**Hand-over after the visit to the regional plant-protection service**

The service treats field crops and small outbreaks of pests on land too wet or steep for tractors. It wants a battery-driven, four-rotor crop-spraying drone and will buy by public tender. Plan on 500 a year, all alike.

**Work**
- Load: 22 litres (22 kg) of spray.
- One battery charge must spray out a full load, allow two minutes of transit and leave a fifth of the charge.
- At least 4 L/min at 3 bar through the service's stock of 110° flat-fan tips, size 015 (0.6 L/min each).
- Swath of 4 m or more, flown at 2 m.
- The chemical is mixed at a table away from the landing place. The next load must be ready when the drone lands. Turnaround is two minutes, without tools, and any load or battery must fit any aircraft.

**Size and handling**
- Rotors turning, it must stay within a landing deck 2.3 m square.
- Packed in the service's vans: 1.7 m long, 1.1 m wide, 0.8 m high.
- At most 32 kg with battery but no liquid, for two people to carry.
- Their safety rule: nobody lifts more than 25 kg alone.

**Surroundings**
- Summer fields up to 40 °C, drifting spray, and a rinse with a garden hose every evening.
- The service's chargers take 14-cell lithium packs, 51.8 V nominal.

**Upkeep**
- The tender asks that depots change a damaged arm with hand tools, with no fitting work.

**The maker**
A light-alloy and plastics fabricator. It has no composite lay-up. Its moulding shop runs glass-filled but not carbon-filled nylon, and cannot mould solid lumps thicker than about 6.5 mm.

**Design reasoning**

## What 22 kg of liquid asks of the rotors

I set a budget of 26 kg for the aircraft with its battery. Adding up the pieces gives about 29 kg, so I size everything for 51 kg at take-off: 500 N, or about 125 N a rotor. Gusts and climbing need far more, so each rotor must reach 220 N. That is 880 N in all, 1.76 times the weight.

The load cases are:
- hover with a full tank, 124 N a rotor;
- full thrust, 220 N at the end of each arm;
- blade pull at the top speed of 4,500 rpm;
- folding and carrying by hand.

## Choices that shape the aircraft

| Question | Chosen | Alternative | Why it loses |
|---|---|---|---|
| Rotor size | 36 inch (914 mm) | 30 inch | Ideal hover power goes with 1/diameter, so 20 % more |
| Arm folding | Rear arms forward, front arms back and under | Straight down | 515 mm from fold to rotor, but the arms stand only 450 mm above ground |
| Refilling | Tank that lifts out | Fixed tank | The load cannot be prepared while the drone flies |
| Nozzles | A pair on a lance under each motor | One boom, 1.1 m between end nozzles | With its fittings it exceeds the packed width, so it needs hinges of its own |

The rotors stand 1,080 to 1,120 mm apart across and 1,100 mm along, so the smallest gap between tips is 1,080 − 914 = 166 mm.

## Making the folded arms miss each other

If all four folds were upright, each front arm would swing into the rear stub on its side. The front folds therefore lean 20°, and the front tube passes about 110 mm below the rear stub's axis. The front arm ends in an acetal snap clip; a small hooked stay holds the rear one.

Each fold is a fork and tongue with two 8 mm pins, 52 mm apart: a hinge screw and a ball-lock pin that pulls out by hand. Full thrust gives 220 N × 0.5 m = 110 N m at a rear joint. Its flat faces press together about 20 mm from the pins' middle, so the pins share 5.5 kN. In double shear that is 2,750 / (2 × 50) = 28 MPa each. The front joints lean, so one of their pins carries somewhat more.

The tubes are bought carbon, 40 × 36. The worst bending is where a rear stub leaves its clamp: 220 N × 0.667 m = 147 N m, over 2,160 mm³, gives 68 MPa. Close by, a 4.1 mm screw hole may raise this locally about threefold, so that section needs a proof load.

Each clamp stands between two 3 mm aluminium plates, 60 mm apart. It passes on 154 N m as 154 / 0.063 = 2.4 kN in each plate, through four M4 screws.

## Motor and blades

| Per rotor | Needed | Available |
|---|---|---|
| Torque, full-tank hover | 4.6 N m at 3,250 rpm | 4.5 rated |
| Torque, 220 N | 8 N m at 4,300 rpm | 9 peak |
| Current, hover / full thrust | 34 / 80 A | Controller 80 A; its supply plug 45 A, 90 A peak, so full thrust only in bursts |

Hover is 2 % over the motor's rating until the first litre or so is sprayed. Before release its maker must confirm 4.6 N m at 40 °C, or the stator must grow longer. Air enters through the four vents of the base that stand clear of the pod, and leaves through 24 ports in the bell; ribs on the pod cool the controller.

A blade of about 0.12 kg, with its centre 194 mm from the shaft, pulls 0.12 × 0.194 × 471² = 5.2 kN at 4,500 rpm. Its eye is a ring 28 mm across and 23.4 mm high with a 16 mm bore. The two sides carry 5,200 / 281 = 18.5 MPa on average. I estimate 83 MPa at the bore's edge, against about 110 MPa for damp glass-filled nylon. With heat and repeated starts still to come off, that margin of 1.3 is too thin for a part that can fly at someone. The eye must grow taller, by an amount to be worked out from fatigue data, and sleeve and bolt with it. Three flutes, 2 mm wide, core the thick shank so that it can be moulded; they run along the pull.

## Tank, spray line and battery

The tank sits on six rubber pads, and its well hangs through the frame. Two spring bolts lock it. A funnel leads its self-closing valve into the dock, which has 3 mm of axial play, so tanks can be exchanged between aircraft. The plan's cut corners stay about 100 mm outside the rotor discs.

Seven 015 tips would give 4.2 L/min; two under each rotor keep the sides equal and give 8 × 0.6 = 4.8. Two pumps, each of 4 L/min at most, feed one side each.

Hover draws 139 A, so a 20 Ah pack works at 7 C. A full load lasts 4.6 minutes. Power falls as the tank empties, averaging about 70 % of 7.2 kW: 390 Wh. Transit adds 170 Wh, against 1,036 Wh in the pack. The pack slides in from one side, under the frame, onto a floating socket.

## Four lines through a 25 mm hole

Two power wires, a signal cable and an 8 mm hose pass each fold, stacked one above the other: 5.5 + 5.5 + 4 + 8 = 23 mm. Nylon liners keep them off the metal. Inside the tube the hose is coiled, so it pays out what the fold takes. Sealed plugs under the nose serve battery, pumps and sensors.

## Materials and processes at 500 a year

| Pieces | Material | Process and what it asks |
|---|---|---|
| Tank | HDPE | Rotational moulding: even 3 mm wall, rounded edges |
| Blades, rim, tee halves | PA6-GF30 | Injection moulding: draft, cored lumps |
| Fold liners | PA6 | Injection moulding |
| Cap | PP | Injection moulding; thread turned |
| Canopy | ABS | Thermoforming: 4° draft |
| Pods, leg sockets | Aluminium A380 | Die casting: four of each per aircraft |
| Forks, tongues, arm clamps | 6061-T6 | Sawn extrusion, then machined or drilled |
| Hubs, straps | 6061-T6 | Milling |
| Motor bases, bells | 6061-T6 | Turning |
| Shafts, sleeves, retainers | Stainless 303 | Turning |
| Plates, stays | 6061-T6 | Laser, flat |
| Walls, hangers, tray | 5052-H32 | Laser and bend: inside radius of one thickness |
| Skids | 6063-T6 tube | Bending, two bends in one plane |
| Glides, clips | Acetal | Sawn; laser |
| Feet | EPDM | Rubber moulding |

Stators, magnet rings, bearings, carbon tubes, pins, pumps, nozzles, connectors and all electronics but the power board are bought.

## Building and servicing it

1. Fit out the lower plate, then hang the battery bay and landing gear from it.
2. Build each arm complete with motor, lance and blades.
3. Lay the stubs in their clamps, draw in the lines, set the nose bay's walls in sealant and close the upper plate. Then tighten the clamps through its key holes and plug the six that the canopy covers.
4. Lower in the power board; add avionics, rim and canopy.
5. Plug in the tank, test for leaks, and slide in the battery.

Bushes are reamed with fork and tongue together, so the two stay a pair. A new arm therefore comes with its stub. With clamp bores of exactly 40 mm and a pressed pin in each, the upper plate would have to come off to fit it. So the bores are 40.15 mm, like the collar that slides over the rear stubs, and a stub slides out of the closed frame. A 3 mm key loosens its four clamp bolts through holes in the upper plate. The M4 screw that sets its place and angle comes out through the lower plate. The lines unplug within reach, under the canopy and through the tank's opening.

Tightening the clamps bends each plate by 0.075 mm. Over the 20 mm to the nearest wall, 60 mm wide, that takes 12 × 70,000 × 140 / 20³ × 0.075 = 1.1 kN. Four bolts at 1.6 N m pull 4 × 2 = 8 kN, so most of it is left to grip the tube.

## Check against the brief

| Target | Verdict |
|---|---|
| 22 L, 22 kg | Thrust met by calculation; tank volume to be measured |
| One load per charge, a fifth left | Met by calculation, about 45 % left; to be flown |
| 4 L/min at 3 bar | The tips pass 4.8; what the pumps deliver at that pressure is to be tested |
| 4 m swath | To be tested |
| Two-minute turnaround | Tool-free; at 1.2 m/s the walk from 30 m and back takes 50 s of it, from 50 m 83 s; time to be tested |
| Any load or battery on any aircraft | Dock and socket are guided for it; to be tested across a batch |
| 2.3 m square, open | Met, 2.03 × 2.01 m |
| 1.7 × 1.1 × 0.8 m, packed | Met, about 1.47 × 0.93 × 0.72 m |
| 32 kg | About 29 kg estimated, 3 over my own budget; to be weighed |
| 25 kg lift | Full tank about 24 kg; narrow, to be weighed |
| 40 °C, spray and rinsing | To be tested; the motors are open |
| 14-cell pack | Met in voltage, 14 × 3.7 = 51.8 V; how the chargers connect to its contacts is to be settled with the service |
| Arm change at a depot | Drawn for hand tools, no reaming, frame closed, but not shown: whether 0.15 mm of play covers the tolerances of tube, clamps and spacers is to be worked out, then tried between two aircraft |

These weak spots stay open:
- Four rotors cannot lose one and stay up. The flight controller is set to stop the other three within half a second, and to fly no faster than 10 m/s and no higher than 10 m. A fall from there lasts 1.43 s, so on level ground the aircraft's own speed carries it 10 × (0.5 + 1.43) = 19 m. In that half second three rotors at hover thrust, three quarters of the weight, can add 7.4 × 0.5 = 3.7 m/s, and so 3.7 × (0.25 + 1.43) = 6 m: 25 m in all. Down a 30° slope the fall lasts 2.65 s and ends 6 + 13.7 × 2.65 = 42 m away. People keep 30 m away until it has landed, and 50 m if they stand below it on a slope; a thrown blade can go farther, so its reach must be worked out and the distances put to the service.
- The spray tips hang only 96 mm above the ground; landing in stubble, off the deck, would need shorter lances.
- Folded rotors still turn freely, so four loose sleeves must hold them on the road; these have yet to be drawn.
- Conditioned blades must be spun before release.
- The landing gear needs a drop test.

The model that follows doesn't have the taller eye yet. The eye, the motor's rating, the motor stop and the arm swap each hold up its release. Next:

1. Size the eye, then spin damp blades hot.
2. Try the motor stop on a tethered aircraft.
3. Work out the tolerances at the clamps, then swap arms between two aircraft with their frames closed.
4. Have the motor's maker confirm 4.6 N m at 40 °C.

design.py (build123d, millimetres) builds the pieces and their assembly, and ends with product, the parts list, where each made piece names the folder of its shop programs. Its other words: bodies: what moves as one, the first standing still; joins: how the copies of a body hold; joints: a tree, each at 0 in the pose drawn; stops: copies that meet at the end of a range; followers: pushed along until they touch; cables: drawn only; order: each copy with the way it comes from, and how far; show: about six seconds of the product at work; limbs: a latch, tab or flap that bends as part of its piece; carries: the load of its use; yearly: how many are made in a year; spec: the ratings, loads, sizes and flows of such a product; drives: what moves each axis; tools: tool points with their payload; balances: it walks, flies, swims or balances. Part 1 of 4:

FILE: design.py
"""Four-rotor crop sprayer: 22 litre plug-in tank, cross-folding carbon arms, 36 inch folding propellers. The nose points to -Y."""
import math
from functools import cache, partial

from build123d import *


# ---------------------------------------------------------------- standard sizes
CLEAR = {3: 3.4, 4: 4.5, 5: 5.5, 6: 6.6}  # clearance holes, ISO 273 medium
PITCH = {3: 0.5, 4: 0.7, 5: 0.8, 6: 1}
CLINCH = {3: (4.2, 6.3, 1.5), 4: (5.4, 7.9, 2), 5: (6.4, 8.7, 2)}  # self-clinching nuts: hole, body, height
COUNTERSINK = {3: (6.72, 1.86), 4: (8.96, 2.48)}  # ISO 10642 heads: diameter, height
THIN, PLATE = 1.52, 3.04  # stock gauges
WASHERS = {5: (10, 5.3, 1), 6: (12, 6.4, 1.6), 8: (16, 8.4, 1.6)}  # ISO 7089: outside, bore, height
WAVE_WASHER = (12, 6.4, 0.5)  # DIN 137 M6, as fitted

# ---------------------------------------------------------------- arms
ARM_Z = 450  # tube axes above the floor
FRONT_ROTOR, REAR_ROTOR = (560, -550), (540, 550)
FRONT_HEADING, REAR_HEADING = -33.5, 56.5  # of the right arms, from +X
FRONT_REACH, REAR_REACH = 515, 500  # rotor axis to the fold
FRONT_ROLL = 20  # the front folds lean, so that their arms pass under the rear ones
FRONT_FOLD, REAR_FOLD = 115, 140
TUBE_D, TUBE_BORE = 40, 36
TUBE_END = 35  # the tube ends this far short of the rotor axis
FRONT_STUB, REAR_STUB = 70, 220
COLLAR_D, COLLAR_LENGTH = 48, 12
DOWEL_D, DOWEL_LENGTH, DOWEL_PLAY = 4, 5, 0.1  # spring pins ISO 8752 that clock the tubes
DOWEL_X, STUB_SCREW = 40, -24  # from the fold, and from the middle of a clamp

# clamps that hold the stubs between the plates
FRONT_CLAMP, REAR_CLAMP, CLAMP_PITCH = 564, 698, 52  # their middles from the rotor axis, and their screws along the tube
CLAMP_WIDTH, CLAMP_LENGTH, CLAMP_GAP = 64, 62, 0.5
CLAMP_PLAY, STUB_SCREW_HOLE = 0.15, 9  # a stub slides out of loosened clamps, once its screw has left through the lower plate
CLAMP_EAR, CLAMP_BOLT = 9, 26.5
CLAMP_CROWN, CLAMP_SCREW, CLAMP_WALL = 17, 13, 3.5

# folding joint
KNUCKLE_R, KNUCKLE_LENGTH = 22, 15
SPIGOT_D, SPIGOT_LENGTH, KNUCKLE_BORE = 35.8, 50, 29  # bonded into the tube
PIN_Y, LUG_R, LUG_PLAY = 26, 8, 0.2
EAR_Z, TONGUE_Z = 19, 7.5  # half heights of the fork and of the tongue
SLOT_DEPTH, SLOT_PLAY = 11, 0.1
PIN_HEAD = (13, 5.5)
PIN_D, PIN_PLAY, PIN_LEAD, BUSH_D = 8, 0.03, 0.5, 10
HINGE_SHOULDER, HINGE_THREAD = 40, 11  # shoulder screw ISO 7379 8 x 40
LOCK_GRIP, LOCK_NOSE, LOCK_NECK = 32, 7, 6  # ball-lock pin 8 x 32
BALL_D, BALL_OUT, BALL_STROKE = 3, 0.75, 0.8
BALL_ROOM = (10.5, 6.2)  # the counterbore that the balls catch in
LINER_BORE, LINER_LENGTH, LINER_PLAY = 25, 14, 0.2

# the hook that holds a rear arm folded; in flight it lies under the stub
STAY_X, STAY_WIDTH, STAY_HOOK = 50, 12, 20
STAY_PIN, STAY_HEAD = (6, 10), (12, 2.5)  # shoulder screws with M4
STAY_SEAT, STAY_SPACER = SPIGOT_D / 2 - 0.25, 4
STAY_BACK = 40  # how far it swings the other way before it meets the tail wall

# ---------------------------------------------------------------- pod: X along the arm, from the rotor axis; Z from the tube's axis
POD_TAIL, POD_SHOULDER, POD_NOSE = -88, -46, 50
POD_WIDTH, POD_DECK, POD_FLOOR = 56, 26, -24
POD_FLANGE, POD_CHEEK, POD_GAP = 13, 10, 0.5  # of the jaws that grip the tube
POD_SCREWS = [(x, y) for x in (-80, -65) for y in (-24, 24)]
TUBE_SCREW_X = -58
POD_WALL, DECK_WALL = 3, 4
POD_DRAFT, CORE_DRAFT = 1.5, 2
MOTOR_BOLT, BOSS_D = (30, 21), 9
FINS, FIN_PITCH, FIN_X, FIN = 9, 8, -4, (2.8, 5.5)  # cooling ribs on each flank
PHASE_X, PHASE_SLOT, HOSE_HOLE = 36, (26, 10), (-18, 11)
ESC_SIZE, ESC_X = (62, 30, 14), -2  # the speed controller
PHASE_PLUG, PHASE_NOSE, PHASE_MOUTH = (14, 22, 8), (8, 19, 6), 10  # the motor's plug, and its socket's mouth on the controller

# ---------------------------------------------------------------- motor: Z from the pod's deck
MOTOR_D, MOTOR_TOP, BASE_FLANGE = 104, 44, 6
RING_Z, BELL_BOSS = (7, 34), (38, 48)
BELL_PORTS, BELL_PORT_D, BELL_PORT_Z = 24, 5, 38  # they fling out the air that the base's vents let in

# inside the motor
TOWER_TOP, BELL_CEILING, BELL_SPIGOT = 33, 42, 3
STATOR_D, STATOR_BORE, STATOR_Z = 96, 46, 10
STATOR_STACK, END_TURNS = 20, 3
SLOTS, POLES, AIR_GAP = 36, 42, 0.4
RING_BORE, GLUE_PLAY = 101, 0.08
SHAFT_D, SHAFT_HEAD, SHAFT_PRESS = 15, (20, 3), 0.03
BEARING_D, BEARING_WIDTH = 28, 7  # bearings 6902-2RS with C4 clearance, since both rings are pressed
BEARING_SEAT, BEARING_JOURNAL, BELL_BORE = BEARING_D - 0.02, SHAFT_D + 0.01, SHAFT_D + 0.02  # N7 in aluminium that runs warm; m5
BEARING_Z, BEARING_GAP = 6, 11
INNER_RING_D, OUTER_RING_BORE = 19.2, 19.6
RETAINER, RETAINER_D = 4, 19
VENT_R, VENT_D, VENT_ANGLES = 38, 18, (0, 70, 110, 180, 250, 290)

# ---------------------------------------------------------------- propeller
PIVOT_X = 35
PIVOT_D, PIVOT_BORE, PIVOT_PLAY = 10, 6.2, 0.03  # a steel sleeve that an M6 screw clamps between hub and strap
PIVOT_PILOT, STRAP_PILOT, PILOT_PLAY = 3, 2, 0.1  # the depth of its seat in each; its ends stop short, so that its shoulders bear
EYE_BORE, EYE_PLAY, PIVOT_EDGE = 16, 0.1, 0.2  # the reamed eye turns on the sleeve between those shoulders
ROOT_D, ROOT_HEIGHT = 28, 23.4  # the eye is one unbroken ring
BLADE_WASHER = (26, 1)
BLADE_RING, RING_GAP = (EYE_BORE, 2), 1.6  # an O-ring, squeezed by a fifth, presses each root with 165 N and keeps the blade where it is laid
HUB_WIDTH, HUB_HEIGHT, HUB_WEB = 26, 14, 7
HUB_PAD_X, HUB_SCREW = 21, 10
STRAP_WIDTH, STRAP_HEIGHT = 24, 6
STRAP_WEB, STRAP_RIB = 3, 14
BLADE_LEAD, BLADE_LAG = 151.4, 141.1  # how far a blade swings before it meets the other one
# from the pivot: station, leading edge, trailing edge, rise of the one, drop of the other, thickness; the pitch is 12 inches
BLADE_ROWS = [(4, 12.6, 12.6, 0, 0, 23), (14, 12.4, 12.4, 0, 0, 17.6), (26, 14, 18, 1, 2, 10.4),
              (42, 16, 25, 2, 7, 7.4), (60, 19, 31, 3, 11, 6.5), (80, 22, 36, 3.5, 14.5, 6.5),
              (100, 24, 40, 4, 17, 6.5), (120, 25, 41, 4, 17, 6.5), (145, 24.5, 38, 3.5, 13.5, 6.5),
              (180, 23, 34, 3, 10, 6.3), (220, 21, 30, 2.5, 7.2, 6), (260, 19.5, 26.5, 2, 5.6, 5.4),
              (300, 18, 23.5, 1.5, 4.5, 4.7), (340, 16.5, 21.5, 1.2, 3.7, 3.9), (372, 15, 19.5, 1, 3.1, 3.1),
              (395, 13, 16, 0.7, 2.6, 2.6), (410, 11, 13, 0.5, 2.1, 2.2), (422, 8, 9, 0.4, 1.4, 2)]
CAMBER, TRAILING_EDGE = 0.04, 0.9
SHANK_EDGE = 2  # the shank runs into the eye as an oval with a blunt edge
FLUTES, FLUTE_WIDTH = [(8.5, 7.2), (10.5, 0.5), (8.5, -7)], 2  # where the narrow cores start that let the shank cool evenly
FLUTE_TOP = [(12, 5.8, 5), (27, 1.1, 30), (110, -7.7)]  # station, height and blend of their floors, which run out
CHORD_STEPS = (0, 0.02, 0.08, 0.2, 0.36, 0.55, 0.75, 0.9, 1)
SPLINE_STEPS = (0, 1, 2.4, 4.3, 6.1, 7.6, 8.8, 9.5, 10, 10.5, 11.2, 12.4, 13.9, 15.7, 17.6, 19, 20)

# ---------------------------------------------------------------- lance and nozzles
LANCE_DROP = 270
NOZZLE_Y, NOZZLE_BAR, NOZZLE_SEAT = 25, -10, -30
NOZZLE_CAP_D, NOZZLE_CAP_HEIGHT, NOZZLE_WING = 25, 15, 19
NOZZLE_INLET, NOZZLE_THREAD = 16, 20
NOZZLE_CAP_WALL, TIP_FLANGE = 2.5, 2

# the lance and its pivot under the pod
LANCE_D, LANCE_WALL, LANCE_HOLE = 12, 1.5, 5.3
LANCE_EYE, LANCE_THREAD, LANCE_SOCKET = 10, 33, 24
LANCE_PIVOT, LANCE_OUT, LANCE_IN = (8, 0, -44), 108.2, 90
BRACKET, BRACKET_WALL, BRACKET_SCREWS = (30, 22, 30), 3, [(0, 0), (16, 0)]
SADDLE_D, SADDLE_HEIGHT = 18, 5

# ---------------------------------------------------------------- frame; outlines are (x, y, corner radius) of the right half
BAY = 60
FLOOR, CEILING = ARM_Z - BAY / 2, ARM_Z + BAY / 2
BELLY, DECK = FLOOR - PLATE, CEILING + PLATE
REAR_EAR = [(172, -72, 8), (203, -26, 7), (151, 10, 5)]
UPPER_PLAN = [(0, -472, 60), (63, -451, 150), (120, -420, 14), (142, -358, 200), (161, -280, 200), (161, -92, 20),
              *REAR_EAR, (151, 171, 8), (61, 209, 8)]
LOWER_PLAN = [(47, -431, 8), (88, -398, 8), (88, -287, 3), (100, -283, 4), (139, -226, 6), (146, -210, 10), (146, -100, 15),
              *REAR_EAR, (151, 172, 15), (141, 205, 8), (98, 223, 8), (61, 209, 15)]
UPPER_WINDOWS = [[(69, -396, 6), (69, -284, 10), (50, -267, 10)], [(95, 55, 15), (95, 150, 15), (45, 175, 15)]]
LOWER_WINDOWS = [[(100, 72, 15), (100, 112, 15)]]
NOSE_WALL = [(45, -425), (82, -395), (82, -292)]
BULKHEAD = [(56, -262), (80.4, -283), (80.4, -306)]  # it laps inside the nose wall, and shuts the power board's bay
WEEP, WEEP_D = (0, -416), 4  # it drains that bay and lets the barometer breathe
ENTRY, ENTRY_Z, SIGNAL_Z, SIGNAL_X = (92, 26), 445, 452, (12, 24)  # the bulkhead's window, and where the signal cables pass its seal
SIDE_WALL = [(140.5, -206), (140.5, -96)]
TAIL_WALL = [(60, 204), (146, 168), (146, 22)]
TAB, TAB_SLOT = (12, 2.8), (12.4, 2.2)
SPACER_D, SPACER_THREAD, SPACERS = 9, 10, [(52, -408), (136, 145), (52, 194)]
PAD, PADS = (20, 5), [(108, -115), (108, 5), (103, 168)]  # rubber feet that the tank rests on, each close to one of its upright walls
LEAD_HOLE, LOOM_HOLES = (14, -356), [(57, -336), (57, -355), (57, -374)]  # sealed sockets: battery; two sensors and a pump a side
GROMMET_SEAT, GROMMET_BORE, GROMMET_LIP = 16, 10, 2
LEAD_SOCKET, LOOM_SOCKET, SOCKET_REACH = (16, 22), (8, 13), 14  # thread and collar: M16 x 1.5, and M8 x 1 to IEC 61076-2-104
LEAD_PLUG, LOOM_PLUG = (22, 22, 26), (11, 28)  # across, high, and the reach of the elbow
HOSE_TEE, HOSE_TEE_D = (124, -123), 14
HOSE_TEE_RUN, HOSE_TEE_STEM = 18, 15
LEVELS = {"plus": 9.2, "minus": 3.6, "signal": -1.3, "hose": -7.6}  # how the lines lie in a fold, over its axis
COIL_R, COIL_PITCH, COIL_RUN_IN = 13.5, 100, 100  # in each tube the hose is set to a coil, which pays out what a fold takes and draws it back
COIL_PHASES = {"minus": 0, "hose": 90, "signal": 180, "plus": 270}  # the wires are laid into it

# ---------------------------------------------------------------- landing gear
SKID_X, SKID_HALF = 218, 353
SKID_D, SKID_WALL = 22, 1.5
SKID_R, SKID_BEND, SKID_LEAN = 55, 123, 15.5
FOOT_Y, FOOT_D, FOOT_LENGTH = 272, 38, 60

# sockets, tees and cross tubes
SOCKET_D, SOCKET_FLANGE = 30, 7
SOCKET_SEAT, SOCKET_BOLT, SOCKET_LENGTH = 22, 46, 62  # along the leg from the frame
SOCKET_PLATE, SOCKET_SCREWS = (-26, 24, 57), [(x, y) for x in (-15, 9) for y in (-22.5, 22.5)]
CROSS_D, CROSS_WALL = 18, 1.5
CROSS_DOWN, CROSS_GAP = 140, 17  # along the leg, and from its axis
TEE_WALL, TEE_LENGTH, TEE_BRANCH = 3, 44, 48
TEE_BOLT, TEE_GAP, BOLT_BOSS = 33, 0.4, (10, 29)

# ---------------------------------------------------------------- tank: corners of the right half, as (x, y)
TANK_FRONT, TANK_REAR, TANK_Z = -222, 243, DECK + PAD[1]
TANK_ROUND, TANK_COVE = 8, 3
TANK_WALL = 3
TANK_NOSE, CHEEK_FRONT, CHEEK_REAR = (104, TANK_FRONT), (178, -145), (178, -60)
FLANK_FRONT, FLANK_REAR = (165, -24), (165, 105)
TAIL_CORNER, TAIL = (97, 206), (32, TANK_REAR)
SHOULDER_X, SHOULDER_Y = 97, -70
SPINE_X, SPINE_Y = 85, -111
PLATFORM_X, STEP_Y = 75, (40, 72)
HANDLE_X, HANDLE_DEPTH = 14, 26
HANDLE_TOE, HANDLE_FRONT, HANDLE_REAR = -205, -82, 108
BELT_Z, BROW_Z, SHOULDER_Z = 545, 567, 632
SPINE_Z, PLATFORM_Z, HANDLE_Z = 646, 686, 707

# the well that hangs through the frame
WELL_X, WELL_FRONT, WELL_REAR = 95, -150, 20
WELL_CORNER, WELL_PLAY = 25, 2
SUMP_Z, SUMP_RISE, SUMP_FLAT = 290, 25, 35
OUTLET_Y, OUTLET_BORE = -105, 25
WELL_WAIST, WELL_TAPER = 380, 10  # below this height each flank draws in by so much
CATCH_Y, CATCH_Z, CATCH_SIZE = -80, 402, (15, 60, 26)  # pockets for the latches
RUNNER, RUNNER_AT, RUNNER_SLOPE = (134, 6, 85), (-52, 330), 7  # the tank stands on two runners, leaning forward over them

# filler and cap
NECK_Y, NECK_Z, NECK_TILT = 183, 657, 30
NECK_D, NECK_PITCH, NECK_THREAD, NECK_HEIGHT = 106, 3, 18, 27  # M106 x 3 on a ring that is welded to the spout
SPOUT_D, SPOUT_HEIGHT = 94, 16
CAP_D, CAP_HEIGHT, CAP_RIM = 128, 24, 61
CAP_LOBES, CAP_LOBE_R = 14, 11
CAP_DISH, CAP_DISH_R, CAP_RING_R = 1.4, 44, 15
CAP_WALL, CAP_GRIP_WALL, VENT_HOLE = 3.6, 2, 4
AIR_HOLE, AIR_HOLE_R = 2, 4.6  # under the vent's umbrella
CAP_MOUTH = CAP_WALL - CAP_HEIGHT
GASKET_D, GASKET_BORE = 106.4, 86
GASKET, GASKET_SQUEEZED = 3, 2.2  # closed-cell foam

# ---------------------------------------------------------------- canopy and rim
CANOPY_PLAN = [(0, -470, 60), (62, -449, 150), (118, -419, 12), (140, -358, 200), (159, -280, 200), (159, -186, 9), (109, -238, 14)]
CANOPY_DRAFT, CANOPY_ROUND = 4, 4
CANOPY_WALL, SEAL = 1.7, 2
SEAL_SETBACK = 1.2  # along the rim the tape lies this much further under the canopy
CANOPY_Z = DECK + SEAL
CROWN_Y, CROWN_Z, CROWN_R = -245, 568, 400  # the roof falls toward the nose on this radius
PANEL_X, PANEL_CROWN, PANEL_R = 83, 9, 370
PANEL_STEP, CHEEK_SLOPE = 14, 22
RIB = [(34, -345), (30, -392), (31, -452), (46, -386)]  # the two creases on the nose
RIB_RIDGE = [(36, -364, 1.5), (38.5, -388, 2.6), (35, -418, 1.1)]  # x, y, height
CANOPY_FIXINGS = [(2, 3, 0.55), (4, 5, 0.38)]  # between which corners, and where
CANOPY_SCREW_Z, ANGLE_WIDTH, ANGLE_FOOT = 10, 14, 15
CANOPY_WASHER = (7, 3, 1, 0.8)  # rubber: outside, bore, free and squeezed height
RIM_PATH, RIM_WIDTH = [(107, -230), (153, -182)], 13
RIM_TOP, RIM_FALL, RIM_DRAFT = (80, 560), 27, 1
RIM_WALL, RIM_FOOT, RIM_FOOT_R, RIM_SCREW = 2, 1.8, 6, (50, -214)

# ---------------------------------------------------------------- battery bay
BATTERY_SIZE, BATTERY_NOSE, BATTERY_Y, TRAY_Z = (240, 120, 172), 5, 92, 232
GLIDE, GLIDE_Y, GLIDE_RAMP = (220, 14, 6), (60, 124), 30
GLIDE_SCREW, GLIDE_SINK = 90, 1
HANGER_X, HANGER_FLANGE, HANGER_PLAY = 110, 20, 1
HANGER_SCREW, HANGER_FOOT = 85, 31
BACK_STOP_X, BACK_WIDTH, BACK_FLANGE = -142, 84, 22
PLUG_Z, PLUG_SIZE, PLUG_FLANGE = 318, (14, 56, 34), 3
PLUG_MOUNT, PLUG_PIN = (36, 10), 10
CONTACT, GUIDES, GUIDE_LENGTH = (7, 12), [(22, 8), (-22, 6)], 22  # the guide pins enter first, and differ so as to key the pack

# spring bolts that lock battery and tank
LATCH_BODY, LATCH_FLANGE, LATCH_SCREW = (30, 16, 18), (40, 3), 14
LATCH_D, LATCH_RISE, LATCH_REACH, LATCH_STROKE = 8, 10, 22, 15
LATCH_X, LATCH_PLAY, LIP_WIDTH = 105, 0.3, 60

# snap clips for the folded front arms
CLIP_THICK, CLIP_DROOP = 8, 11
CLIP_SEAT, CLIP_BARB = (21.2, 22.3), (15.5, 5.7)  # the tube slopes through the seat; the barb's place and height
CLIP_ROOT, CLIP_FINGER, CLIP_TIP, CLIP_SLOT = -85, 16, 5.5, 6.3
CLIP_HEEL = 22
CLIP_SCREWS, CLIP_HOLE = [(-36, 0), (-88, -6)], 5.8  # ISO 273 coarse

# ---------------------------------------------------------------- pumps and plumbing
PUMP_X, PUMP_Y, PUMP_DROP = 78, 5, 32
PUMP_PORT, PUMP_OUTLET = 40, 14
PUMP_BACK, PUMP_MOTOR = 88, 52
PUMP_SCREWS = [(x, y) for x in (-28, 28) for y in (38, 75)]
SUCTION_D, SUCTION_BORE = 12, 8
HOSE_D, HOSE_BORE = 8, 5
PUSH_IN, HOSE_GAP = 12, 16  # a hose's depth in a port, and its free length between two
TEE_RUN, METER_LENGTH = 22, 40
DOCK_TOP, DOCK_D, DOCK_SCREW, PLUG_IN_D = 271, 28, 22, 16
FUNNEL_R, FUNNEL_HEIGHT, FUNNEL_THREAD = 21, 12, 10
VALVE_SEAT, VALVE_FLANGE, VALVE_LENGTH = 19, 4, 28
O_RING, O_RING_Z, DOCK_PLAY = (13, 2), -23, 3

# ---------------------------------------------------------------- electronics
BOARD_Y, BOARD_SIZE, BOARD_THICK = -350, (132, 86), 2
BOARD_SCREW, STANDOFF, LEAD_HOLE_D = (61, 38), 14, 6.5
SOCKET_X, SOCKET_Y = (12, 35), -320  # pins of the arms' sockets
XT90, XT90_PINS, XT90_HOLE, XT90_GRIP = (20.9, 24.6, 10.3), 10.9, 3.8, 12  # XT90PW
LINK_Y, CAMERA_LEAD_Y = -372, -386  # where the flight controller and the camera plug into the power board
SHELF_Y, SHELF_SIZE = -346, (196, 120)
DAMPER, DAMPER_AT = (12, 12), (90, 48)
CONTROLLER_SIZE, CONTROLLER_Y = (74, 46, 19), -312
GNSS_SIZE, GNSS_Y = (60, 15), -372
COMPASS_SIZE, COMPASS_SCREW = (44, 30, 14), 14  # it hangs from the rear cross tube, away from the battery's leads
RADIO_SIZE, RADIO_AT = (24, 44, 12), (56, -345)
RADAR_SIZE, RADAR_Y, RADAR_SCREW = (70, 70, 18), 108, 20
LEVEL_SIZE, LEVEL_Z = (28, 7), 340
CAMERA_SIZE, CAMERA_SCREW = (30, 22, 16), 11


# ================================================================ sketching aids
BASE = (Align.CENTER, Align.CENTER, Align.MIN)
HANG = (Align.CENTER, Align.CENTER, Align.MAX)
UP, DOWN = (0, 0, 1), (0, 0, -1)
FLIP = Rot(180, 0, 0)


def sin(degrees):
    return math.sin(math.radians(degrees))


def cos(degrees):
    return math.cos(math.radians(degrees))


def tan(degrees):
    return math.tan(math.radians(degrees))


def level(z):
    return Plane.XY.offset(z)


def facing(point, way, across=None):
    """A place at point whose Z runs along way."""
    return Location(Plane(point, x_dir=across, z_dir=way))


def both(points):
    """Points of the right side, and their mirror images."""
    return [(side * p[0], *p[1:]) for side in (1, -1) for p in points]


def whole(half):
    """A closed outline from its right half."""
    return [*half, *[(-p[0], *p[1:]) for p in reversed(half) if p[0]]]


def across(half):
    """An open line from its right half, which starts nearest the middle."""
    return [*[(-x, y) for x, y in reversed(half)], *half]


def four(x, y, centre=(0, 0)):
    return [(centre[0] + a * x, centre[1] + b * y) for a, b in ((1, 1), (-1, 1), (-1, -1), (1, -1))]


def outline(corners, grow=0):
    """A face from corners (x, y) or (x, y, radius)."""
    with BuildSketch(mode=Mode.PRIVATE) as sketch:
        Polygon(*[c[:2] for c in corners], align=None)
        for c in corners:
            if len(c) > 2 and c[2]:
                fillet(sketch.vertices().sort_by_distance((*c[:2], 0))[0], c[2])
        if grow:
            offset(amount=grow)
    face = sketch.face()
    return face if face.normal_at().Z > 0 else -face


def turned(profile):
    """The half section (radius, z) of a round piece, ready to revolve about Z."""
    return Plane.XZ * outline(profile)


def sleeve(outside, bore, z0, z1, edge=0.3):
    """The half section of a plain ring with broken edges."""
    r, q = outside / 2, bore / 2
    return [(q + edge, z0), (r - edge, z0), (r, z0 + edge), (r, z1 - edge), (r - edge, z1), (q + edge, z1), (q, z1 - edge), (q, z0 + edge)]


def folded(middle, thickness):
    """The section of sheet that is bent along this middle line, with an inside radius of one thickness."""
    with BuildSketch(mode=Mode.PRIVATE) as section:
        with BuildLine():
            FilletPolyline(*middle, radius=1.5 * thickness) if len(middle) > 2 else Line(*middle)
        trace(line_width=thickness)
    return section.face()


def holes(points, d):
    """Round holes in the sketch that is being drawn."""
    with BuildSketch(mode=Mode.PRIVATE) as sketch:
        with Locations(*points):
            Circle(d / 2)
    return sketch.sketch


def rod(d, start, end):
    """A cylinder from point to point, for bosses, ports and bores that lie across a piece."""
    way = Vector(end) - Vector(start)
    return Solid.make_cylinder(d / 2, way.length, Plane(start, z_dir=way))


def cone(d0, d1, start, end):
    way = Vector(end) - Vector(start)
    return Solid.make_cone(d0 / 2, d1 / 2, way.length, Plane(start, z_dir=way))


# ================================================================ where the arms, legs and trays lie
class Arm:
    """One arm as it stands."""

    def __init__(self, name, side, front, turn, lags):
        self.name, self.side, self.front, self.turn, self.lags = name, side, front, turn, lags
        self.hand = -side if front else side
        x, y = FRONT_ROTOR if front else REAR_ROTOR
        heading = FRONT_HEADING if front else REAR_HEADING
        self.heading = heading if side > 0 else 180 - heading
        self.reach, self.stub, clamp = (FRONT_REACH, FRONT_STUB, FRONT_CLAMP) if front else (REAR_REACH, REAR_STUB, REAR_CLAMP)
        self.pod = Location((side * x, y, ARM_Z), (0, 0, self.heading))
        self.fold = self.pod * Location((-self.reach, 0, 0), (180 - side * FRONT_ROLL if front else 0, 0, 0))
        self.hinge, self.lock = (self.fold * Pos(0, way * side * PIN_Y, 0) for way in (-1, 1))
        self.fold_axis = Axis(self.hinge.position, Plane(self.hinge).z_dir * -side)
        self.mouth = -self.reach - KNUCKLE_LENGTH - self.stub
        self.clamp = self.pod * Pos(-clamp, 0, 0)
        self.motor = self.pod * Pos(0, 0, POD_DECK)
        self.rotor = self.motor * Rot(0, 0, turn - self.heading)
        self.hub = self.rotor * Pos(0, 0, BELL_BOSS[1])
        self.pivots = [self.hub * Rot(0, 0, 180 * k) * Location((PIVOT_X, 0, HUB_HEIGHT), (0, 0, lag)) for k, lag in enumerate(lags)]
        self.lance = self.pod * Pos(LANCE_PIVOT)
        self.nozzle = self.lance * Pos(0, 0, -LANCE_DROP)


ARMS = [Arm("front left", -1, True, 137, (-3, 0)), Arm("front right", 1, True, 50, (-2, 0)),
        Arm("rear left", -1, False, 37, (4, 4)), Arm("rear right", 1, False, 145, (-1.5, -6.5))]
CLAMP_BOLTS, CLAMP_SCREWS = ([tuple((arm.clamp * Pos(p)).position)[:2] for arm in ARMS for p in four(CLAMP_PITCH / 2, half)]
                             for half in (CLAMP_BOLT, CLAMP_SCREW))
STUB_SCREWS = [tuple((arm.clamp * Pos(STUB_SCREW, 0)).position)[:2] for arm in ARMS]
KEY_PLUGS = [p for p in CLAMP_BOLTS if p[1] < TANK_FRONT]  # the key holes that lie under the canopy
NECK = Location((0, NECK_Y, NECK_Z), (-NECK_TILT, 0, 0))

# A skid lies in its own YZ plane; LEG runs up a leg from the end of the bend to the frame.
SKIDS = [Location((side * SKID_X, 0, FOOT_D / 2), (0, 0, 90 - side * 90)) * Rot(0, -SKID_LEAN, 0) for side in (1, -1)]
KNEE = Vector(0, SKID_HALF + SKID_R * sin(SKID_BEND), SKID_R * (1 - cos(SKID_BEND)))
LEG = ((BELLY - FOOT_D / 2) / cos(SKID_LEAN) - KNEE.Z) / sin(SKID_BEND)
LEG_TILT = math.degrees(math.acos(sin(SKID_BEND) * cos(SKID_LEAN)))
LEG_WAY = Vector(sin(LEG_TILT), 0, -cos(LEG_TILT))
TEE_ANGLE = math.degrees(math.asin(sin(SKID_BEND) * sin(SKID_LEAN)))
BRANCH_WAY = Vector(cos(TEE_ANGLE), 0, sin(TEE_ANGLE))


def leg(skid, end):
    """The places of a leg's socket and of its tee."""
    top = (skid * Pos(0, end * (KNEE.Y + LEG * cos(SKID_BEND)), KNEE.Z + LEG * sin(SKID_BEND))).position
    down = ((skid * Pos(0, end * KNEE.Y, KNEE.Z)).position - top).normalized()
    inward = Vector(-math.copysign(1, top.X), 0, 0)
    return facing(top, UP, (down.X, down.Y, 0)), facing(top + down * CROSS_DOWN, -down, inward - down * inward.dot(down))


SOCKETS, TEES = zip(*[leg(skid, end) for skid in SKIDS for end in (1, -1)])
LEG_SCREWS = [tuple((socket * Pos(*p)).position)[:2] for socket in SOCKETS for p in SOCKET_SCREWS]
CROSS_LENGTH = 2 * (TEES[0].position.X - CROSS_GAP)

BATTERY_X, BATTERY_Z = BACK_STOP_X + DAMPER[1] + PLUG_SIZE[0] + BATTERY_SIZE[0] / 2, TRAY_Z + GLIDE[2]
TRAY_BOTTOM = TRAY_Z - PLATE
PIPE_Z = TRAY_BOTTOM - PUMP_DROP
METER_Y = PUMP_Y - TEE_RUN - HOSE_GAP - METER_LENGTH / 2
LIP_X = BATTERY_X + BATTERY_SIZE[0] / 2 + LATCH_PLAY + LATCH_D / 2 - LATCH_RISE
BACK_TOPS = [(BACK_STOP_X + BACK_FLANGE - 8, BATTERY_Y + way * (BACK_WIDTH / 2 - 12)) for way in (-1, 1)]
HANGER_Y = {way: BATTERY_Y + way * (BATTERY_SIZE[1] / 2 + HANGER_PLAY + THIN / 2) for way in (-1, 1)}
HANGER_TOPS = [(x, y - way * (HANGER_FLANGE - 7)) for way, y in HANGER_Y.items() for x in (HANGER_SCREW, -HANGER_SCREW)]
HANGER_FEET = [(x, y + way * (HANGER_FLANGE - 7)) for way, y in HANGER_Y.items() for x in (HANGER_FOOT, -HANGER_FOOT)]
GLIDE_SCREWS = [(x, y) for y in GLIDE_Y for x in (GLIDE_SCREW, -GLIDE_SCREW)]
PUMP_BOLTS = [(side * PUMP_X + x, PUMP_Y + y) for side in (1, -1) for x, y in PUMP_SCREWS]
DOCK_BOLTS, METER_BOLTS, RADAR_BOLTS = both([(DOCK_SCREW, OUTLET_Y)]), both([(DOCK_SCREW, METER_Y)]), both([(RADAR_SCREW, RADAR_Y)])
BOARD_Z = BELLY + STANDOFF
SHELF_Z = DECK + DAMPER[1]
BOARD_BOLTS, DAMPERS = four(*BOARD_SCREW, (0, BOARD_Y)), four(*DAMPER_AT, (0, SHELF_Y))
BATTERY_LATCH_Y = BATTERY_Y + 25
# A latch's bolt shoots along X; Z = 0 lies on the sheet that carries it.
LATCHES = [*[facing((side * LATCH_X, CATCH_Y, BELLY), DOWN, (-side, 0, 0)) for side in (1, -1)],
           facing((LIP_X, BATTERY_LATCH_Y, TRAY_BOTTOM), (1, 0, 0), UP)]
LATCH_HOLES = [(-LATCH_BODY[0] / 2, y) for y in (LATCH_SCREW, -LATCH_SCREW)]
LATCH_BOLTS = [latch * Pos(*p) for latch in LATCHES for p in LATCH_HOLES]


def clip_centre():
    """Where the folded front right arm crosses the plane of its stowage clip."""
    arm = ARMS[1]
    line = Edge.make_line(arm.fold.position, arm.pod.position).rotate(arm.fold_axis, FRONT_FOLD)
    y = HANGER_Y[-1] - THIN / 2 - CLIP_THICK / 2
    x, _, z = line @ ((y - (line @ 0).Y) / ((line @ 1).Y - (line @ 0).Y))
    return round(x, 1), y, round(z, 1)


CLIP_X, CLIP_Y, CLIP_Z = clip_centre()
CLIPS = [facing((side * CLIP_X, CLIP_Y, CLIP_Z), (0, -side, 0), (side, 0, 0)) * Rot(0, 0, -CLIP_DROOP) for side in (1, -1)]
CLIP_BOLTS = [tuple((clip * Pos(*p)).position)[::2] for clip in CLIPS for p in CLIP_SCREWS]


def canopy_fixing(a, b, share, side):
    """A place on the deck under the canopy's outer face; X points out of the wall."""
    p, q = (Vector(side * CANOPY_PLAN[k][0], CANOPY_PLAN[k][1], DECK) for k in (a, b))
    return facing(p + (q - p) * share, UP, (q - p).cross(Vector(0, 0, side)))


FIXINGS = [canopy_fixing(*fixing, side) for fixing in CANOPY_FIXINGS for side in (1, -1)]
WALL_SEAT = Location((0, 0, SEAL), (0, -CANOPY_DRAFT, 0)) * Location((0, 0, CANOPY_SCREW_Z), (0, 90, 0))
ANGLE_BOLTS = [tuple((fixing * Pos(-ANGLE_FOOT, 0)).position)[:2] for fixing in FIXINGS]


# ================================================================ tank and cap
def upright(a, b):
    """A facet that stands on the line a-b of the plan."""
    return (*a, 0), (*b, 0), (*a, 1)


def ramp(a, b):
    """A facet on the line a-b (y, z) of the side view."""
    return (0, *a), (0, *b), (1, *a)


def bevel(a, b):
    """A facet on the line a-b (x, z) of the front view."""
    return (a[0], 0, a[1]), (b[0], 0, b[1]), (a[0], 1, a[1])


def faceted(half_width, y, z, facets):
    """A block with its facets cut from both sides, smaller all round by the tank's edge radius."""
    with BuildPart(mode=Mode.PRIVATE) as block:
        with Locations((0, sum(y) / 2, sum(z) / 2)):
            Box(2 * (half_width - TANK_ROUND), y[1] - y[0] - 2 * TANK_ROUND, z[1] - z[0] - 2 * TANK_ROUND)
        for facet in facets:
            for side in (1, -1):
                a, b, c = (Vector(side * p[0], p[1], p[2]) for p in facet)
                out = (b - a).cross(c - a).normalized()
                out *= math.copysign(1, out.dot(a - block.part.center()))
                split(bisect_by=Plane(a - out * TANK_ROUND, z_dir=out), keep=Keep.BOTTOM)
                if abs(out.X) < 1e-9:
                    break
    return block.part


@cache
def tank_facets():
    roof = bevel((CHEEK_FRONT[0], BELT_Z), (SHOULDER_X, SHOULDER_Z))
    corner = (SHOULDER_X, SHOULDER_Y, SHOULDER_Z), (*CHEEK_FRONT, BELT_Z), (*TANK_NOSE, BROW_Z)
    tail = [upright(FLANK_REAR, TAIL_CORNER), upright(TAIL_CORNER, TAIL)]
    neck_seat = ramp((NECK_Y, NECK_Z), (NECK_Y + cos(NECK_TILT), NECK_Z - sin(NECK_TILT)))
    handle_top = (HANDLE_FRONT, HANDLE_Z)
    with BuildPart(mode=Mode.PRIVATE) as core:
        # cheeks, then flanks and tail
        add(faceted(CHEEK_FRONT[0], (TANK_FRONT, 10), (TANK_Z, SHOULDER_Z), [
            roof, corner, upright(TANK_NOSE, CHEEK_FRONT), upright(CHEEK_REAR, FLANK_FRONT), ramp((SHOULDER_Y, SHOULDER_Z), (TANK_FRONT, BROW_Z))]))
        add(faceted(FLANK_REAR[0], (SHOULDER_Y + 10, TANK_REAR), (TANK_Z, SHOULDER_Z), [roof, *tail, neck_seat]))
        # spine, and the platform that carries the neck
        add(faceted(SHOULDER_X, (TANK_FRONT, NECK_Y - 10), (BELT_Z, SPINE_Z), [
            bevel((SPINE_X, SPINE_Z), (SHOULDER_X, SHOULDER_Z - 20)), ramp((SPINE_Y, SPINE_Z), (TANK_FRONT, BROW_Z + 6))]))
        add(faceted(SPINE_X + 7, (STEP_Y[0] - 10, TANK_REAR), (BROW_Z, PLATFORM_Z), [
            bevel((PLATFORM_X, PLATFORM_Z), (SPINE_X - 2, SPINE_Z)), ramp((STEP_Y[0], SPINE_Z), (STEP_Y[1], PLATFORM_Z)), neck_seat, *tail]))
        # handle: front foot, grip, rear foot
        add(faceted(HANDLE_X + 10, (HANDLE_TOE - 7, HANDLE_FRONT + 27), (BROW_Z, HANDLE_Z), [
            ramp(handle_top, (HANDLE_TOE, BROW_Z + 19)), bevel((HANDLE_X, HANDLE_Z - TANK_ROUND), (HANDLE_X + 8, SPINE_Z)),
            upright((HANDLE_X + 8, SPINE_Y - 10), (HANDLE_X - 5, HANDLE_TOE - 7))]))
        add(faceted(HANDLE_X - 1, (HANDLE_FRONT + 5, STEP_Y[1] + 10), (HANDLE_Z - HANDLE_DEPTH, HANDLE_Z - 1), []))
        add(faceted(HANDLE_X, (STEP_Y[0] + 20, HANDLE_REAR + 44), (SPINE_Z, HANDLE_Z),
                    [ramp((HANDLE_REAR, HANDLE_Z), (HANDLE_REAR + 22, PLATFORM_Z))]))
        # well and sump
        add(faceted(WELL_X, (WELL_FRONT, WELL_REAR), (SUMP_Z, BELT_Z), [
            bevel((WELL_X, WELL_WAIST), (WELL_X - WELL_TAPER, SUMP_Z)), bevel((WELL_X, SUMP_Z + SUMP_RISE), (SUMP_FLAT, SUMP_Z)),
            upright((WELL_X, WELL_FRONT + WELL_CORNER), (WELL_X - WELL_CORNER, WELL_FRONT)),
            ramp((WELL_REAR, SUMP_Z + SUMP_RISE), (OUTLET_Y + SUMP_FLAT, SUMP_Z))]))
        depth, length, height = CATCH_SIZE
        with Locations(*both([(WELL_X - TANK_ROUND, CATCH_Y, CATCH_Z + height / 2)])):
            Box(2 * depth, length + 2 * TANK_ROUND, height + 2 * TANK_ROUND, mode=Mode.SUBTRACT)
    return core.part


def creases(solid, least=15):
    """The hollow edges at which two faces meet by more than this angle."""
    sides = {}
    for face in solid.faces():
        for edge in face.edges():
            sides.setdefault(edge, []).append(face.normal_at(edge @ 0.5))
    return [edge for edge, n in sides.items() if n[0].get_angle(n[-1]) > least and solid.is_inside(edge @ 0.5 + (n[0] - n[-1]).normalized() / 20)]


@cache
def tank_body(inset=0, spout=SPOUT_HEIGHT):
    """The tank as one solid; with inset, the room inside it."""
    with BuildPart(mode=Mode.PRIVATE) as body:
        add(tank_facets())
        offset(amount=TANK_ROUND - inset)
        with BuildSketch(Plane(NECK).offset(-20)):
            Circle(SPOUT_D / 2 - inset)
        extrude(amount=20 + spout)
        fillet(creases(body.part), TANK_COVE + inset)
    return body.part


def make_tank():
    with BuildPart() as tank:
        add(tank_body())
        add(tank_body(TANK_WALL, SPOUT_HEIGHT + 1), mode=Mode.SUBTRACT)
        with Locations((0, OUTLET_Y, SUMP_Z)):
            Hole(OUTLET_BORE / 2, 2 * TANK_WALL)
    return tank.part


def make_runner():
    """Welded to a flank of the well."""
    half, thick, height = RUNNER[0] / 2, *RUNNER[1:]
    with BuildPart() as runner:
        with BuildSketch(Plane.XZ):
            Polygon((half, 0), (-half, 0), *[(x, -height - x * tan(RUNNER_SLOPE)) for x in (-half, half)], align=None)
        extrude(amount=thick / 2, both=True)
    return runner.part


RING_OUTSIDE = [(NECK_D / 2 - 2, NECK_HEIGHT), (NECK_D / 2, NECK_HEIGHT - 2), (NECK_D / 2, 0)]
RING_INSIDE = [(SPOUT_D / 2 + 2, 0), (SPOUT_D / 2, 2), (SPOUT_D / 2, SPOUT_HEIGHT + 1), (SPOUT_D / 2 - TANK_WALL, SPOUT_HEIGHT + 1),
               (SPOUT_D / 2 - TANK_WALL, NECK_HEIGHT)]


def make_neck_ring():
    with BuildPart() as ring:
        revolve(turned(RING_OUTSIDE + RING_INSIDE), Axis.Z)
    return ring.part


def cap_lobes(inset):
    """The grips on the cap's rim."""
    with BuildPart(mode=Mode.PRIVATE) as lobes:
        with BuildSketch(level(CAP_MOUTH)):
            with PolarLocations(CAP_D / 2 - CAP_LOBE_R, CAP_LOBES):
                Circle(CAP_LOBE_R - inset)
        extrude(amount=0.6 - CAP_MOUTH - inset, taper=1)
    return lobes.part


def cap_body(bore, draft=0):
    """A threaded skirt inside a scalloped one; Z = 0 is the face that presses the gasket."""
    r, skirt, vent, dish, ring, floor = bore / 2, NECK_D / 2 + 2.2, VENT_HOLE / 2, CAP_DISH_R, CAP_RING_R, CAP_WALL - CAP_DISH
    with BuildPart(mode=Mode.PRIVATE) as cap:
        revolve(turned([(vent, CAP_MOUTH), (CAP_RIM + 0.4, CAP_MOUTH), (CAP_RIM, CAP_WALL, 2.5), (dish + 2, CAP_WALL), (dish, floor),
                        (ring + 1, floor), (ring, floor + 1), (ring - 2, floor + 1), (ring - 3, floor), (vent, floor)]), Axis.Z)
        add(cap_lobes(0))
        add(cap_lobes(CAP_GRIP_WALL), mode=Mode.SUBTRACT)
        with Locations((0, 0, CAP_MOUTH)):
            Cone(CAP_RIM + 0.4 - CAP_GRIP_WALL, CAP_RIM - CAP_GRIP_WALL, -CAP_MOUTH, align=BASE, mode=Mode.SUBTRACT)
        revolve(turned([(r, CAP_MOUTH), (skirt, CAP_MOUTH), (skirt + 0.3, 0), (r + CAP_MOUTH * tan(draft), 0)]), Axis.Z)
        with PolarLocations(AIR_HOLE_R, 4):
            Hole(AIR_HOLE / 2)
    return cap.part


def make_cap():
    with BuildPart() as cap:
        add(cap_body(NECK_D))
    return cap.part


def make_cap_gasket():
    with BuildPart() as gasket:
        with BuildSketch():
            Circle(GASKET_D / 2)
            Circle(GASKET_BORE / 2, mode=Mode.SUBTRACT)
        extrude(amount=GASKET)
    return gasket.part


# ================================================================ canopy and rim
def roof(section, radius, inset):
    """A section (x, height over the crown) swept down toward the nose on this radius."""
    face = Plane.XZ.offset(-CROWN_Y) * Pos(0, CROWN_Z) * outline(whole(section), -inset)
    axis = Axis((0, CROWN_Y, CROWN_Z - radius), (1, 0, 0))
    return Solid.revolve(face.rotate(axis, -20), 75, axis)


def on_panel(x, y, lift):
    """The point over (x, y) that stands this far out of the middle panel."""
    return x, y, CROWN_Z - CROWN_R + math.sqrt((CROWN_R + lift) ** 2 - x ** 2 - (y - CROWN_Y) ** 2)


@cache
def canopy_body(inset=0, foot=0):
    """The canopy as one solid; with inset, the room inside it."""
    wide, high, low = 175, 20, -130
    with BuildPart(mode=Mode.PRIVATE) as body:
        # crowned middle panel between its two steps, then the cheeks
        with Locations((0, CROWN_Y, CROWN_Z - CROWN_R)):
            Sphere(CROWN_R - inset, rotation=(0, 90, 0))
        add(roof([(PANEL_X - high - PANEL_CROWN, high), (PANEL_X + 40, -PANEL_CROWN - 40), (PANEL_X + 40, low)], PANEL_R, inset), mode=Mode.INTERSECT)
        add(roof([(PANEL_X - 10, -PANEL_STEP), (wide, -PANEL_STEP - (wide - PANEL_X + 10) * tan(CHEEK_SLOPE)), (wide, low)], CROWN_R, inset))
        plan = outline(whole(CANOPY_PLAN), foot * tan(CANOPY_DRAFT) - inset)
        add(Solid.extrude_taper(level(CANOPY_Z - foot) * plan, (0, 0, CROWN_Z - CANOPY_Z + 10), CANOPY_DRAFT), mode=Mode.INTERSECT)
        tops = body.faces().filter_by(lambda f: f.normal_at().Z > 0.3)
        fillet(tops.edges(), CANOPY_ROUND - inset)
        for side in (1, -1):
            ends = [on_panel(side * x, y, -inset - 0.4) for x, y in RIB]
            ridge = [on_panel(side * x, y, lift - inset) for x, y, lift in RIB_RIDGE]
            add(ConvexPolyhedron([*ends, *ridge, on_panel(side * RIB_RIDGE[1][0], RIB_RIDGE[1][1], -20)], align=None, mode=Mode.PRIVATE))
    return body.part


def make_canopy():
    with BuildPart() as canopy:
        add(canopy_body())
        add(canopy_body(CANOPY_WALL, 1), mode=Mode.SUBTRACT)
        with Locations(*[fixing * WALL_SEAT for fixing in FIXINGS]):
            Hole(CLEAR[3] / 2, 2 * CANOPY_WALL)
    return canopy.part


ANGLE_X = SEAL * tan(CANOPY_DRAFT) - (CANOPY_WALL + THIN / 2) / cos(CANOPY_DRAFT)
ANGLE_LINE = [(-ANGLE_FOOT - 6, THIN / 2), *[(ANGLE_X - z * tan(CANOPY_DRAFT), z) for z in (THIN / 2, SEAL + CANOPY_SCREW_Z + 5)]]


def make_canopy_angle():
    with BuildPart() as angle:
        extrude(Plane.XZ * folded(ANGLE_LINE, THIN), ANGLE_WIDTH / 2, both=True)
        with Locations(WALL_SEAT):
            Hole(CLINCH[3][0] / 2, 5)
        with Locations((-ANGLE_FOOT, 0, THIN)):
            Hole(CLEAR[3] / 2, THIN)
    return angle.part


def rim_body(inset, foot):
    """The rim as one solid; with inset, the room inside it."""
    (shoulder, top), reach = RIM_TOP, RIM_PATH[-1][0] + 20
    with BuildPart(mode=Mode.PRIVATE) as body:
        with BuildSketch(level(DECK - foot)):
            with BuildLine():
                FilletPolyline(*across(RIM_PATH), radius=15)
                offset(amount=RIM_WIDTH / 2 - inset + foot * tan(RIM_DRAFT))
            make_face()
        extrude(amount=top - DECK + 5, dir=UP, taper=RIM_DRAFT)
        front = outline(whole([(shoulder, top, 40), (reach, top - (reach - shoulder) * tan(RIM_FALL)), (reach, DECK - 20)]), -inset)
        extrude(Plane.XZ * front, 300, both=True, mode=Mode.INTERSECT)
    return body.part


def make_rim():
    """The black wall between tank and canopy; its two feet lie under the tank, clear of the canopy's seal."""
    (x, y), wall, r = RIM_SCREW, RIM_PATH[0][1], RIM_FOOT_R
    with BuildPart() as rim:
        add(rim_body(0, 0))
        with BuildSketch(level(DECK)):
            for at in (x, -x):
                add(outline([(at + r, wall), (at + r, y + r, 4), (at - r, y + r, 4), (at - r, wall)]))
            add(holes(both([RIM_SCREW]), CLEAR[3]), mode=Mode.SUBTRACT)
        extrude(amount=RIM_FOOT, dir=UP)
        add(rim_body(RIM_WALL, 1), mode=Mode.SUBTRACT)
    return rim.part


# ================================================================ blades
def blade_section(row, hand):
    """Points of the mean line from the leading edge, each with half the thickness there."""
    x, lead, trail, rise, drop, thick = row
    chord, points = lead + trail, []
    for u in CHORD_STEPS:
        z = rise - (rise + drop) * u + CAMBER * chord * 4 * u * (1 - u) * min(drop / 4, 1)
        foil = 1.3 * (thick - 0.35 * TRAILING_EDGE) * math.sqrt(u) * (1 - u) + TRAILING_EDGE / 2 * u
        oval = (thick - SHANK_EDGE / 2) * math.sqrt(u * (1 - u)) + SHANK_EDGE / 2 * u
        points.append((Vector(x, hand * (lead - chord * u), z), Vector(0, 0, foil if x > ROOT_D / 2 else oval)))
    return points


def blade_skin(hand):
    sections = []
    for row in BLADE_ROWS:
        points = blade_section(row, hand)
        skin = [p + t for p, t in reversed(points)] + [p - t for p, t in points[1:]]
        sections.append(Face(Wire([Edge.make_spline(skin, parameters=SPLINE_STEPS), Edge.make_line(skin[-1], skin[0])])))
    with BuildPart(mode=Mode.PRIVATE) as aerofoil:
        loft(sections)
    return aerofoil.part


def shank_flutes(hand):
    """They lie along the pull and run out gently, so they make no notch.."""
    end, top, under = FLUTE_TOP[-1][0], FLUTE_TOP[0][1], -ROOT_HEIGHT / 2 - 1
    with BuildPart(mode=Mode.PRIVATE) as flutes:
        with BuildSketch(level(under)):
            for start, y in FLUTES:
                with Locations(((start + end) / 2, hand * y)):
                    SlotOverall(end - start, FLUTE_WIDTH)
        extrude(amount=top - under + 1, taper=1)
        with BuildSketch(Plane.XZ):
            add(outline([(0, under), (end, under), *reversed(FLUTE_TOP), (0, top)]))
        extrude(amount=ROOT_D, both=True, mode=Mode.INTERSECT)
    return flutes.part

def blade(hand):
    """The pivot is the Z axis; hand is 1 for a rotor that turns counter-clockwise, seen from above."""
    r, half = ROOT_D / 2, ROOT_HEIGHT / 2
    with BuildPart() as part:
        add(blade_skin(hand))
        revolve(turned([(0, -half), (r - 0.2, -half), (r, 0), (r - 0.2, half), (0, half)]), Axis.Z)
        Hole(EYE_BORE / 2)
        add(shank_flutes(hand), mode=Mode.SUBTRACT)
    return part.part


def make_blade_ccw():
    return blade(1)


def make_blade_cw():
    return blade(-1)


def make_blade_washer():
    with BuildPart() as washer:
        with BuildSketch():
            Circle(BLADE_WASHER[0] / 2)
            Circle(EYE_BORE / 2 + 0.15, mode=Mode.SUBTRACT)
        extrude(amount=BLADE_WASHER[1])
    return washer.part


BLADE_STACK = RING_GAP + 2 * BLADE_WASHER[1] + ROOT_HEIGHT
PIVOT_FOOT, PIVOT_TOP = PILOT_PLAY - PIVOT_PILOT, BLADE_STACK + STRAP_PILOT - PILOT_PLAY


def make_pivot_sleeve():
    """Z = 0 is the top of the hub.."""
    with BuildPart() as pivot:
        for d, foot, top in ((PIVOT_D - PIVOT_PLAY, PIVOT_FOOT, PIVOT_TOP), (EYE_BORE - EYE_PLAY, 0, BLADE_STACK)):
            revolve(turned(sleeve(d, PIVOT_BORE, foot, top, PIVOT_EDGE)), Axis.Z)
    return pivot.part


def hub_plan():
    with BuildSketch(mode=Mode.PRIVATE) as plan:
        SlotCenterToCenter(2 * PIVOT_X, HUB_WIDTH)
        Circle(BELL_BOSS[0] / 2)
        fillet(plan.vertices().filter_by(lambda v: abs(v.X) < HUB_PAD_X and abs(v.Y) > 1), 8)
    return plan.face()


def make_blade_hub():
    with BuildPart() as hub:
        extrude(hub_plan(), HUB_HEIGHT, UP)
        with Locations((0, 0, HUB_WEB)):
            Box(2 * HUB_PAD_X, 2 * BELL_BOSS[0], HUB_HEIGHT, align=BASE, mode=Mode.SUBTRACT)
        Hole(SHAFT_HEAD[0] / 2)
        with Locations(*four(HUB_SCREW, HUB_SCREW)):
            Hole(CLEAR[4] / 2)
        with Locations(*both([(PIVOT_X, 0)])):
            Hole(6 / 2)  # M6
        with Locations(*both([(PIVOT_X, 0, HUB_HEIGHT)])):
            Cylinder(PIVOT_D / 2, PIVOT_PILOT, align=HANG, mode=Mode.SUBTRACT)
    return hub.part


def make_blade_strap():
    with BuildPart() as strap:
        for width, height in ((STRAP_WIDTH, STRAP_WEB), (STRAP_RIB, STRAP_HEIGHT)):
            with BuildSketch():
                SlotCenterToCenter(2 * PIVOT_X, width)
            extrude(amount=height)
        with Locations(*both([(PIVOT_X, 0)])):
            Hole(CLEAR[6] / 2)
            Cylinder(PIVOT_D / 2, STRAP_PILOT, align=BASE, mode=Mode.SUBTRACT)
    return strap.part


# ================================================================ motor: half sections (radius, z)
UPPER_BEARING_Z = BEARING_Z + BEARING_WIDTH + BEARING_GAP
LIP_Z = UPPER_BEARING_Z + BEARING_WIDTH
SEAT_R, SPIGOT_R, BELL_Z = (STATOR_BORE - GLUE_PLAY) / 2, (RING_BORE - GLUE_PLAY) / 2, RING_Z[1] - BELL_SPIGOT
BASE_OUTSIDE = [(MOTOR_D / 2 - 1, 0), (MOTOR_D / 2, 1), (MOTOR_D / 2, BASE_FLANGE - 0.5), (MOTOR_D / 2 - 0.5, BASE_FLANGE), (SEAT_R + 2, BASE_FLANGE),
                (SEAT_R + 2, STATOR_Z), (SEAT_R, STATOR_Z), (SEAT_R, TOWER_TOP - 1), (SEAT_R - 1, TOWER_TOP)]
BASE_INSIDE = [(BEARING_SEAT / 2 + 0.5, 0), (BEARING_SEAT / 2, 0.5), (BEARING_SEAT / 2, LIP_Z), (12, LIP_Z), (12, TOWER_TOP)]
BELL_OUTSIDE = [(SPIGOT_R - 0.5, BELL_Z), (SPIGOT_R, BELL_Z + 0.5), (SPIGOT_R, RING_Z[1]), (MOTOR_D / 2, RING_Z[1]), (MOTOR_D / 2, MOTOR_TOP - 2.5),
                (MOTOR_D / 2 - 2.5, MOTOR_TOP), (BELL_BOSS[0] / 2, MOTOR_TOP + 1), (BELL_BOSS[0] / 2, BELL_BOSS[1] - 0.5),
                (BELL_BOSS[0] / 2 - 0.5, BELL_BOSS[1])]
BELL_INSIDE = [(SPIGOT_R - 2, BELL_Z), (SPIGOT_R - 2, BELL_CEILING - 2), (SPIGOT_R - 4, BELL_CEILING), (BELL_BORE / 2, BELL_CEILING),
               (BELL_BORE / 2, BELL_BOSS[1] - 0.6), (BELL_BORE / 2 + 0.6, BELL_BOSS[1])]
SHAFT_END, SHAFT_TAP = BEARING_Z + 0.2, 11
SHAFT_OUTSIDE = [(BEARING_JOURNAL / 2 - 0.8, SHAFT_END), (BEARING_JOURNAL / 2, SHAFT_END + 0.8), (BEARING_JOURNAL / 2, BELL_CEILING - 0.5),
                 ((BELL_BORE + SHAFT_PRESS) / 2, BELL_CEILING),
                 ((BELL_BORE + SHAFT_PRESS) / 2, BELL_BOSS[1]), (SHAFT_HEAD[0] / 2 - 0.03, BELL_BOSS[1]),
                 (SHAFT_HEAD[0] / 2 - 0.03, BELL_BOSS[1] + SHAFT_HEAD[1] - 0.6), (SHAFT_HEAD[0] / 2 - 0.63, BELL_BOSS[1] + SHAFT_HEAD[1])]
VENTS = [(VENT_R * cos(a), VENT_R * sin(a)) for a in VENT_ANGLES]
PORTS = [Rot(0, 0, 360 * k / BELL_PORTS) * facing((MOTOR_D / 2, 0, BELL_PORT_Z), (1, 0, 0)) for k in range(BELL_PORTS)]


def make_motor_base():
    with BuildPart() as base:
        revolve(turned(BASE_OUTSIDE + BASE_INSIDE[::-1]), Axis.Z)
        with Locations(*VENTS):
            Hole(VENT_D / 2)
        with Locations(*four(*MOTOR_BOLT)):
            Hole(4 / 2)  # M4
    return base.part


def make_bell():
    with BuildPart() as bell:
        revolve(turned(BELL_OUTSIDE + BELL_INSIDE[::-1]), Axis.Z)
        with Locations(*four(HUB_SCREW, HUB_SCREW)):
            Hole(4 / 2)  # M4
        with Locations(*PORTS):
            Hole(BELL_PORT_D / 2, 8)
    return bell.part


def make_motor_shaft():
    with BuildPart() as shaft:
        revolve(turned([(0, SHAFT_END), *SHAFT_OUTSIDE, (0, SHAFT_OUTSIDE[-1][1])]), Axis.Z)
        add(tapped(4, SHAFT_TAP, (0, 0, SHAFT_END), UP), mode=Mode.SUBTRACT)
    return shaft.part


def tapped(d, depth, start, way):
    """A blind tapped hole, with the drill's run-on and point."""
    r, run = (d - PITCH[d]) / 2, depth + 3 * PITCH[d]
    return facing(start, way) * Solid.revolve(turned([(0, 0), (d / 2, 0), (d / 2, depth), (r, depth), (r, run), (0, run + r / tan(59))]), 360, Axis.Z)


INNER_SPACER = sleeve(RETAINER_D, SHAFT_D + 0.2, 0, BEARING_GAP)
OUTER_SPACER = sleeve(BEARING_D - 0.2, 24.4, 0, BEARING_GAP)
STUB_COLLAR = sleeve(COLLAR_D, TUBE_D + 0.15, 0, COLLAR_LENGTH, 0.5)


def make_inner_spacer():
    with BuildPart() as spacer:
        revolve(turned(INNER_SPACER), Axis.Z)
    return spacer.part


def make_outer_spacer():
    with BuildPart() as spacer:
        revolve(turned(OUTER_SPACER), Axis.Z)
    return spacer.part


def make_shaft_retainer():
    """Takes the thrust from the shaft into the lower bearing. Z = 0 bears on the inner ring."""
    with BuildPart() as retainer:
        Cylinder(RETAINER_D / 2, RETAINER, align=BASE)
        chamfer(retainer.edges().filter_by(GeomType.CIRCLE), 0.3)
        with Locations((0, 0, RETAINER)):
            CounterSinkHole(CLEAR[4] / 2, COUNTERSINK[4][0] / 2, counter_sink_angle=90)
    return retainer.part
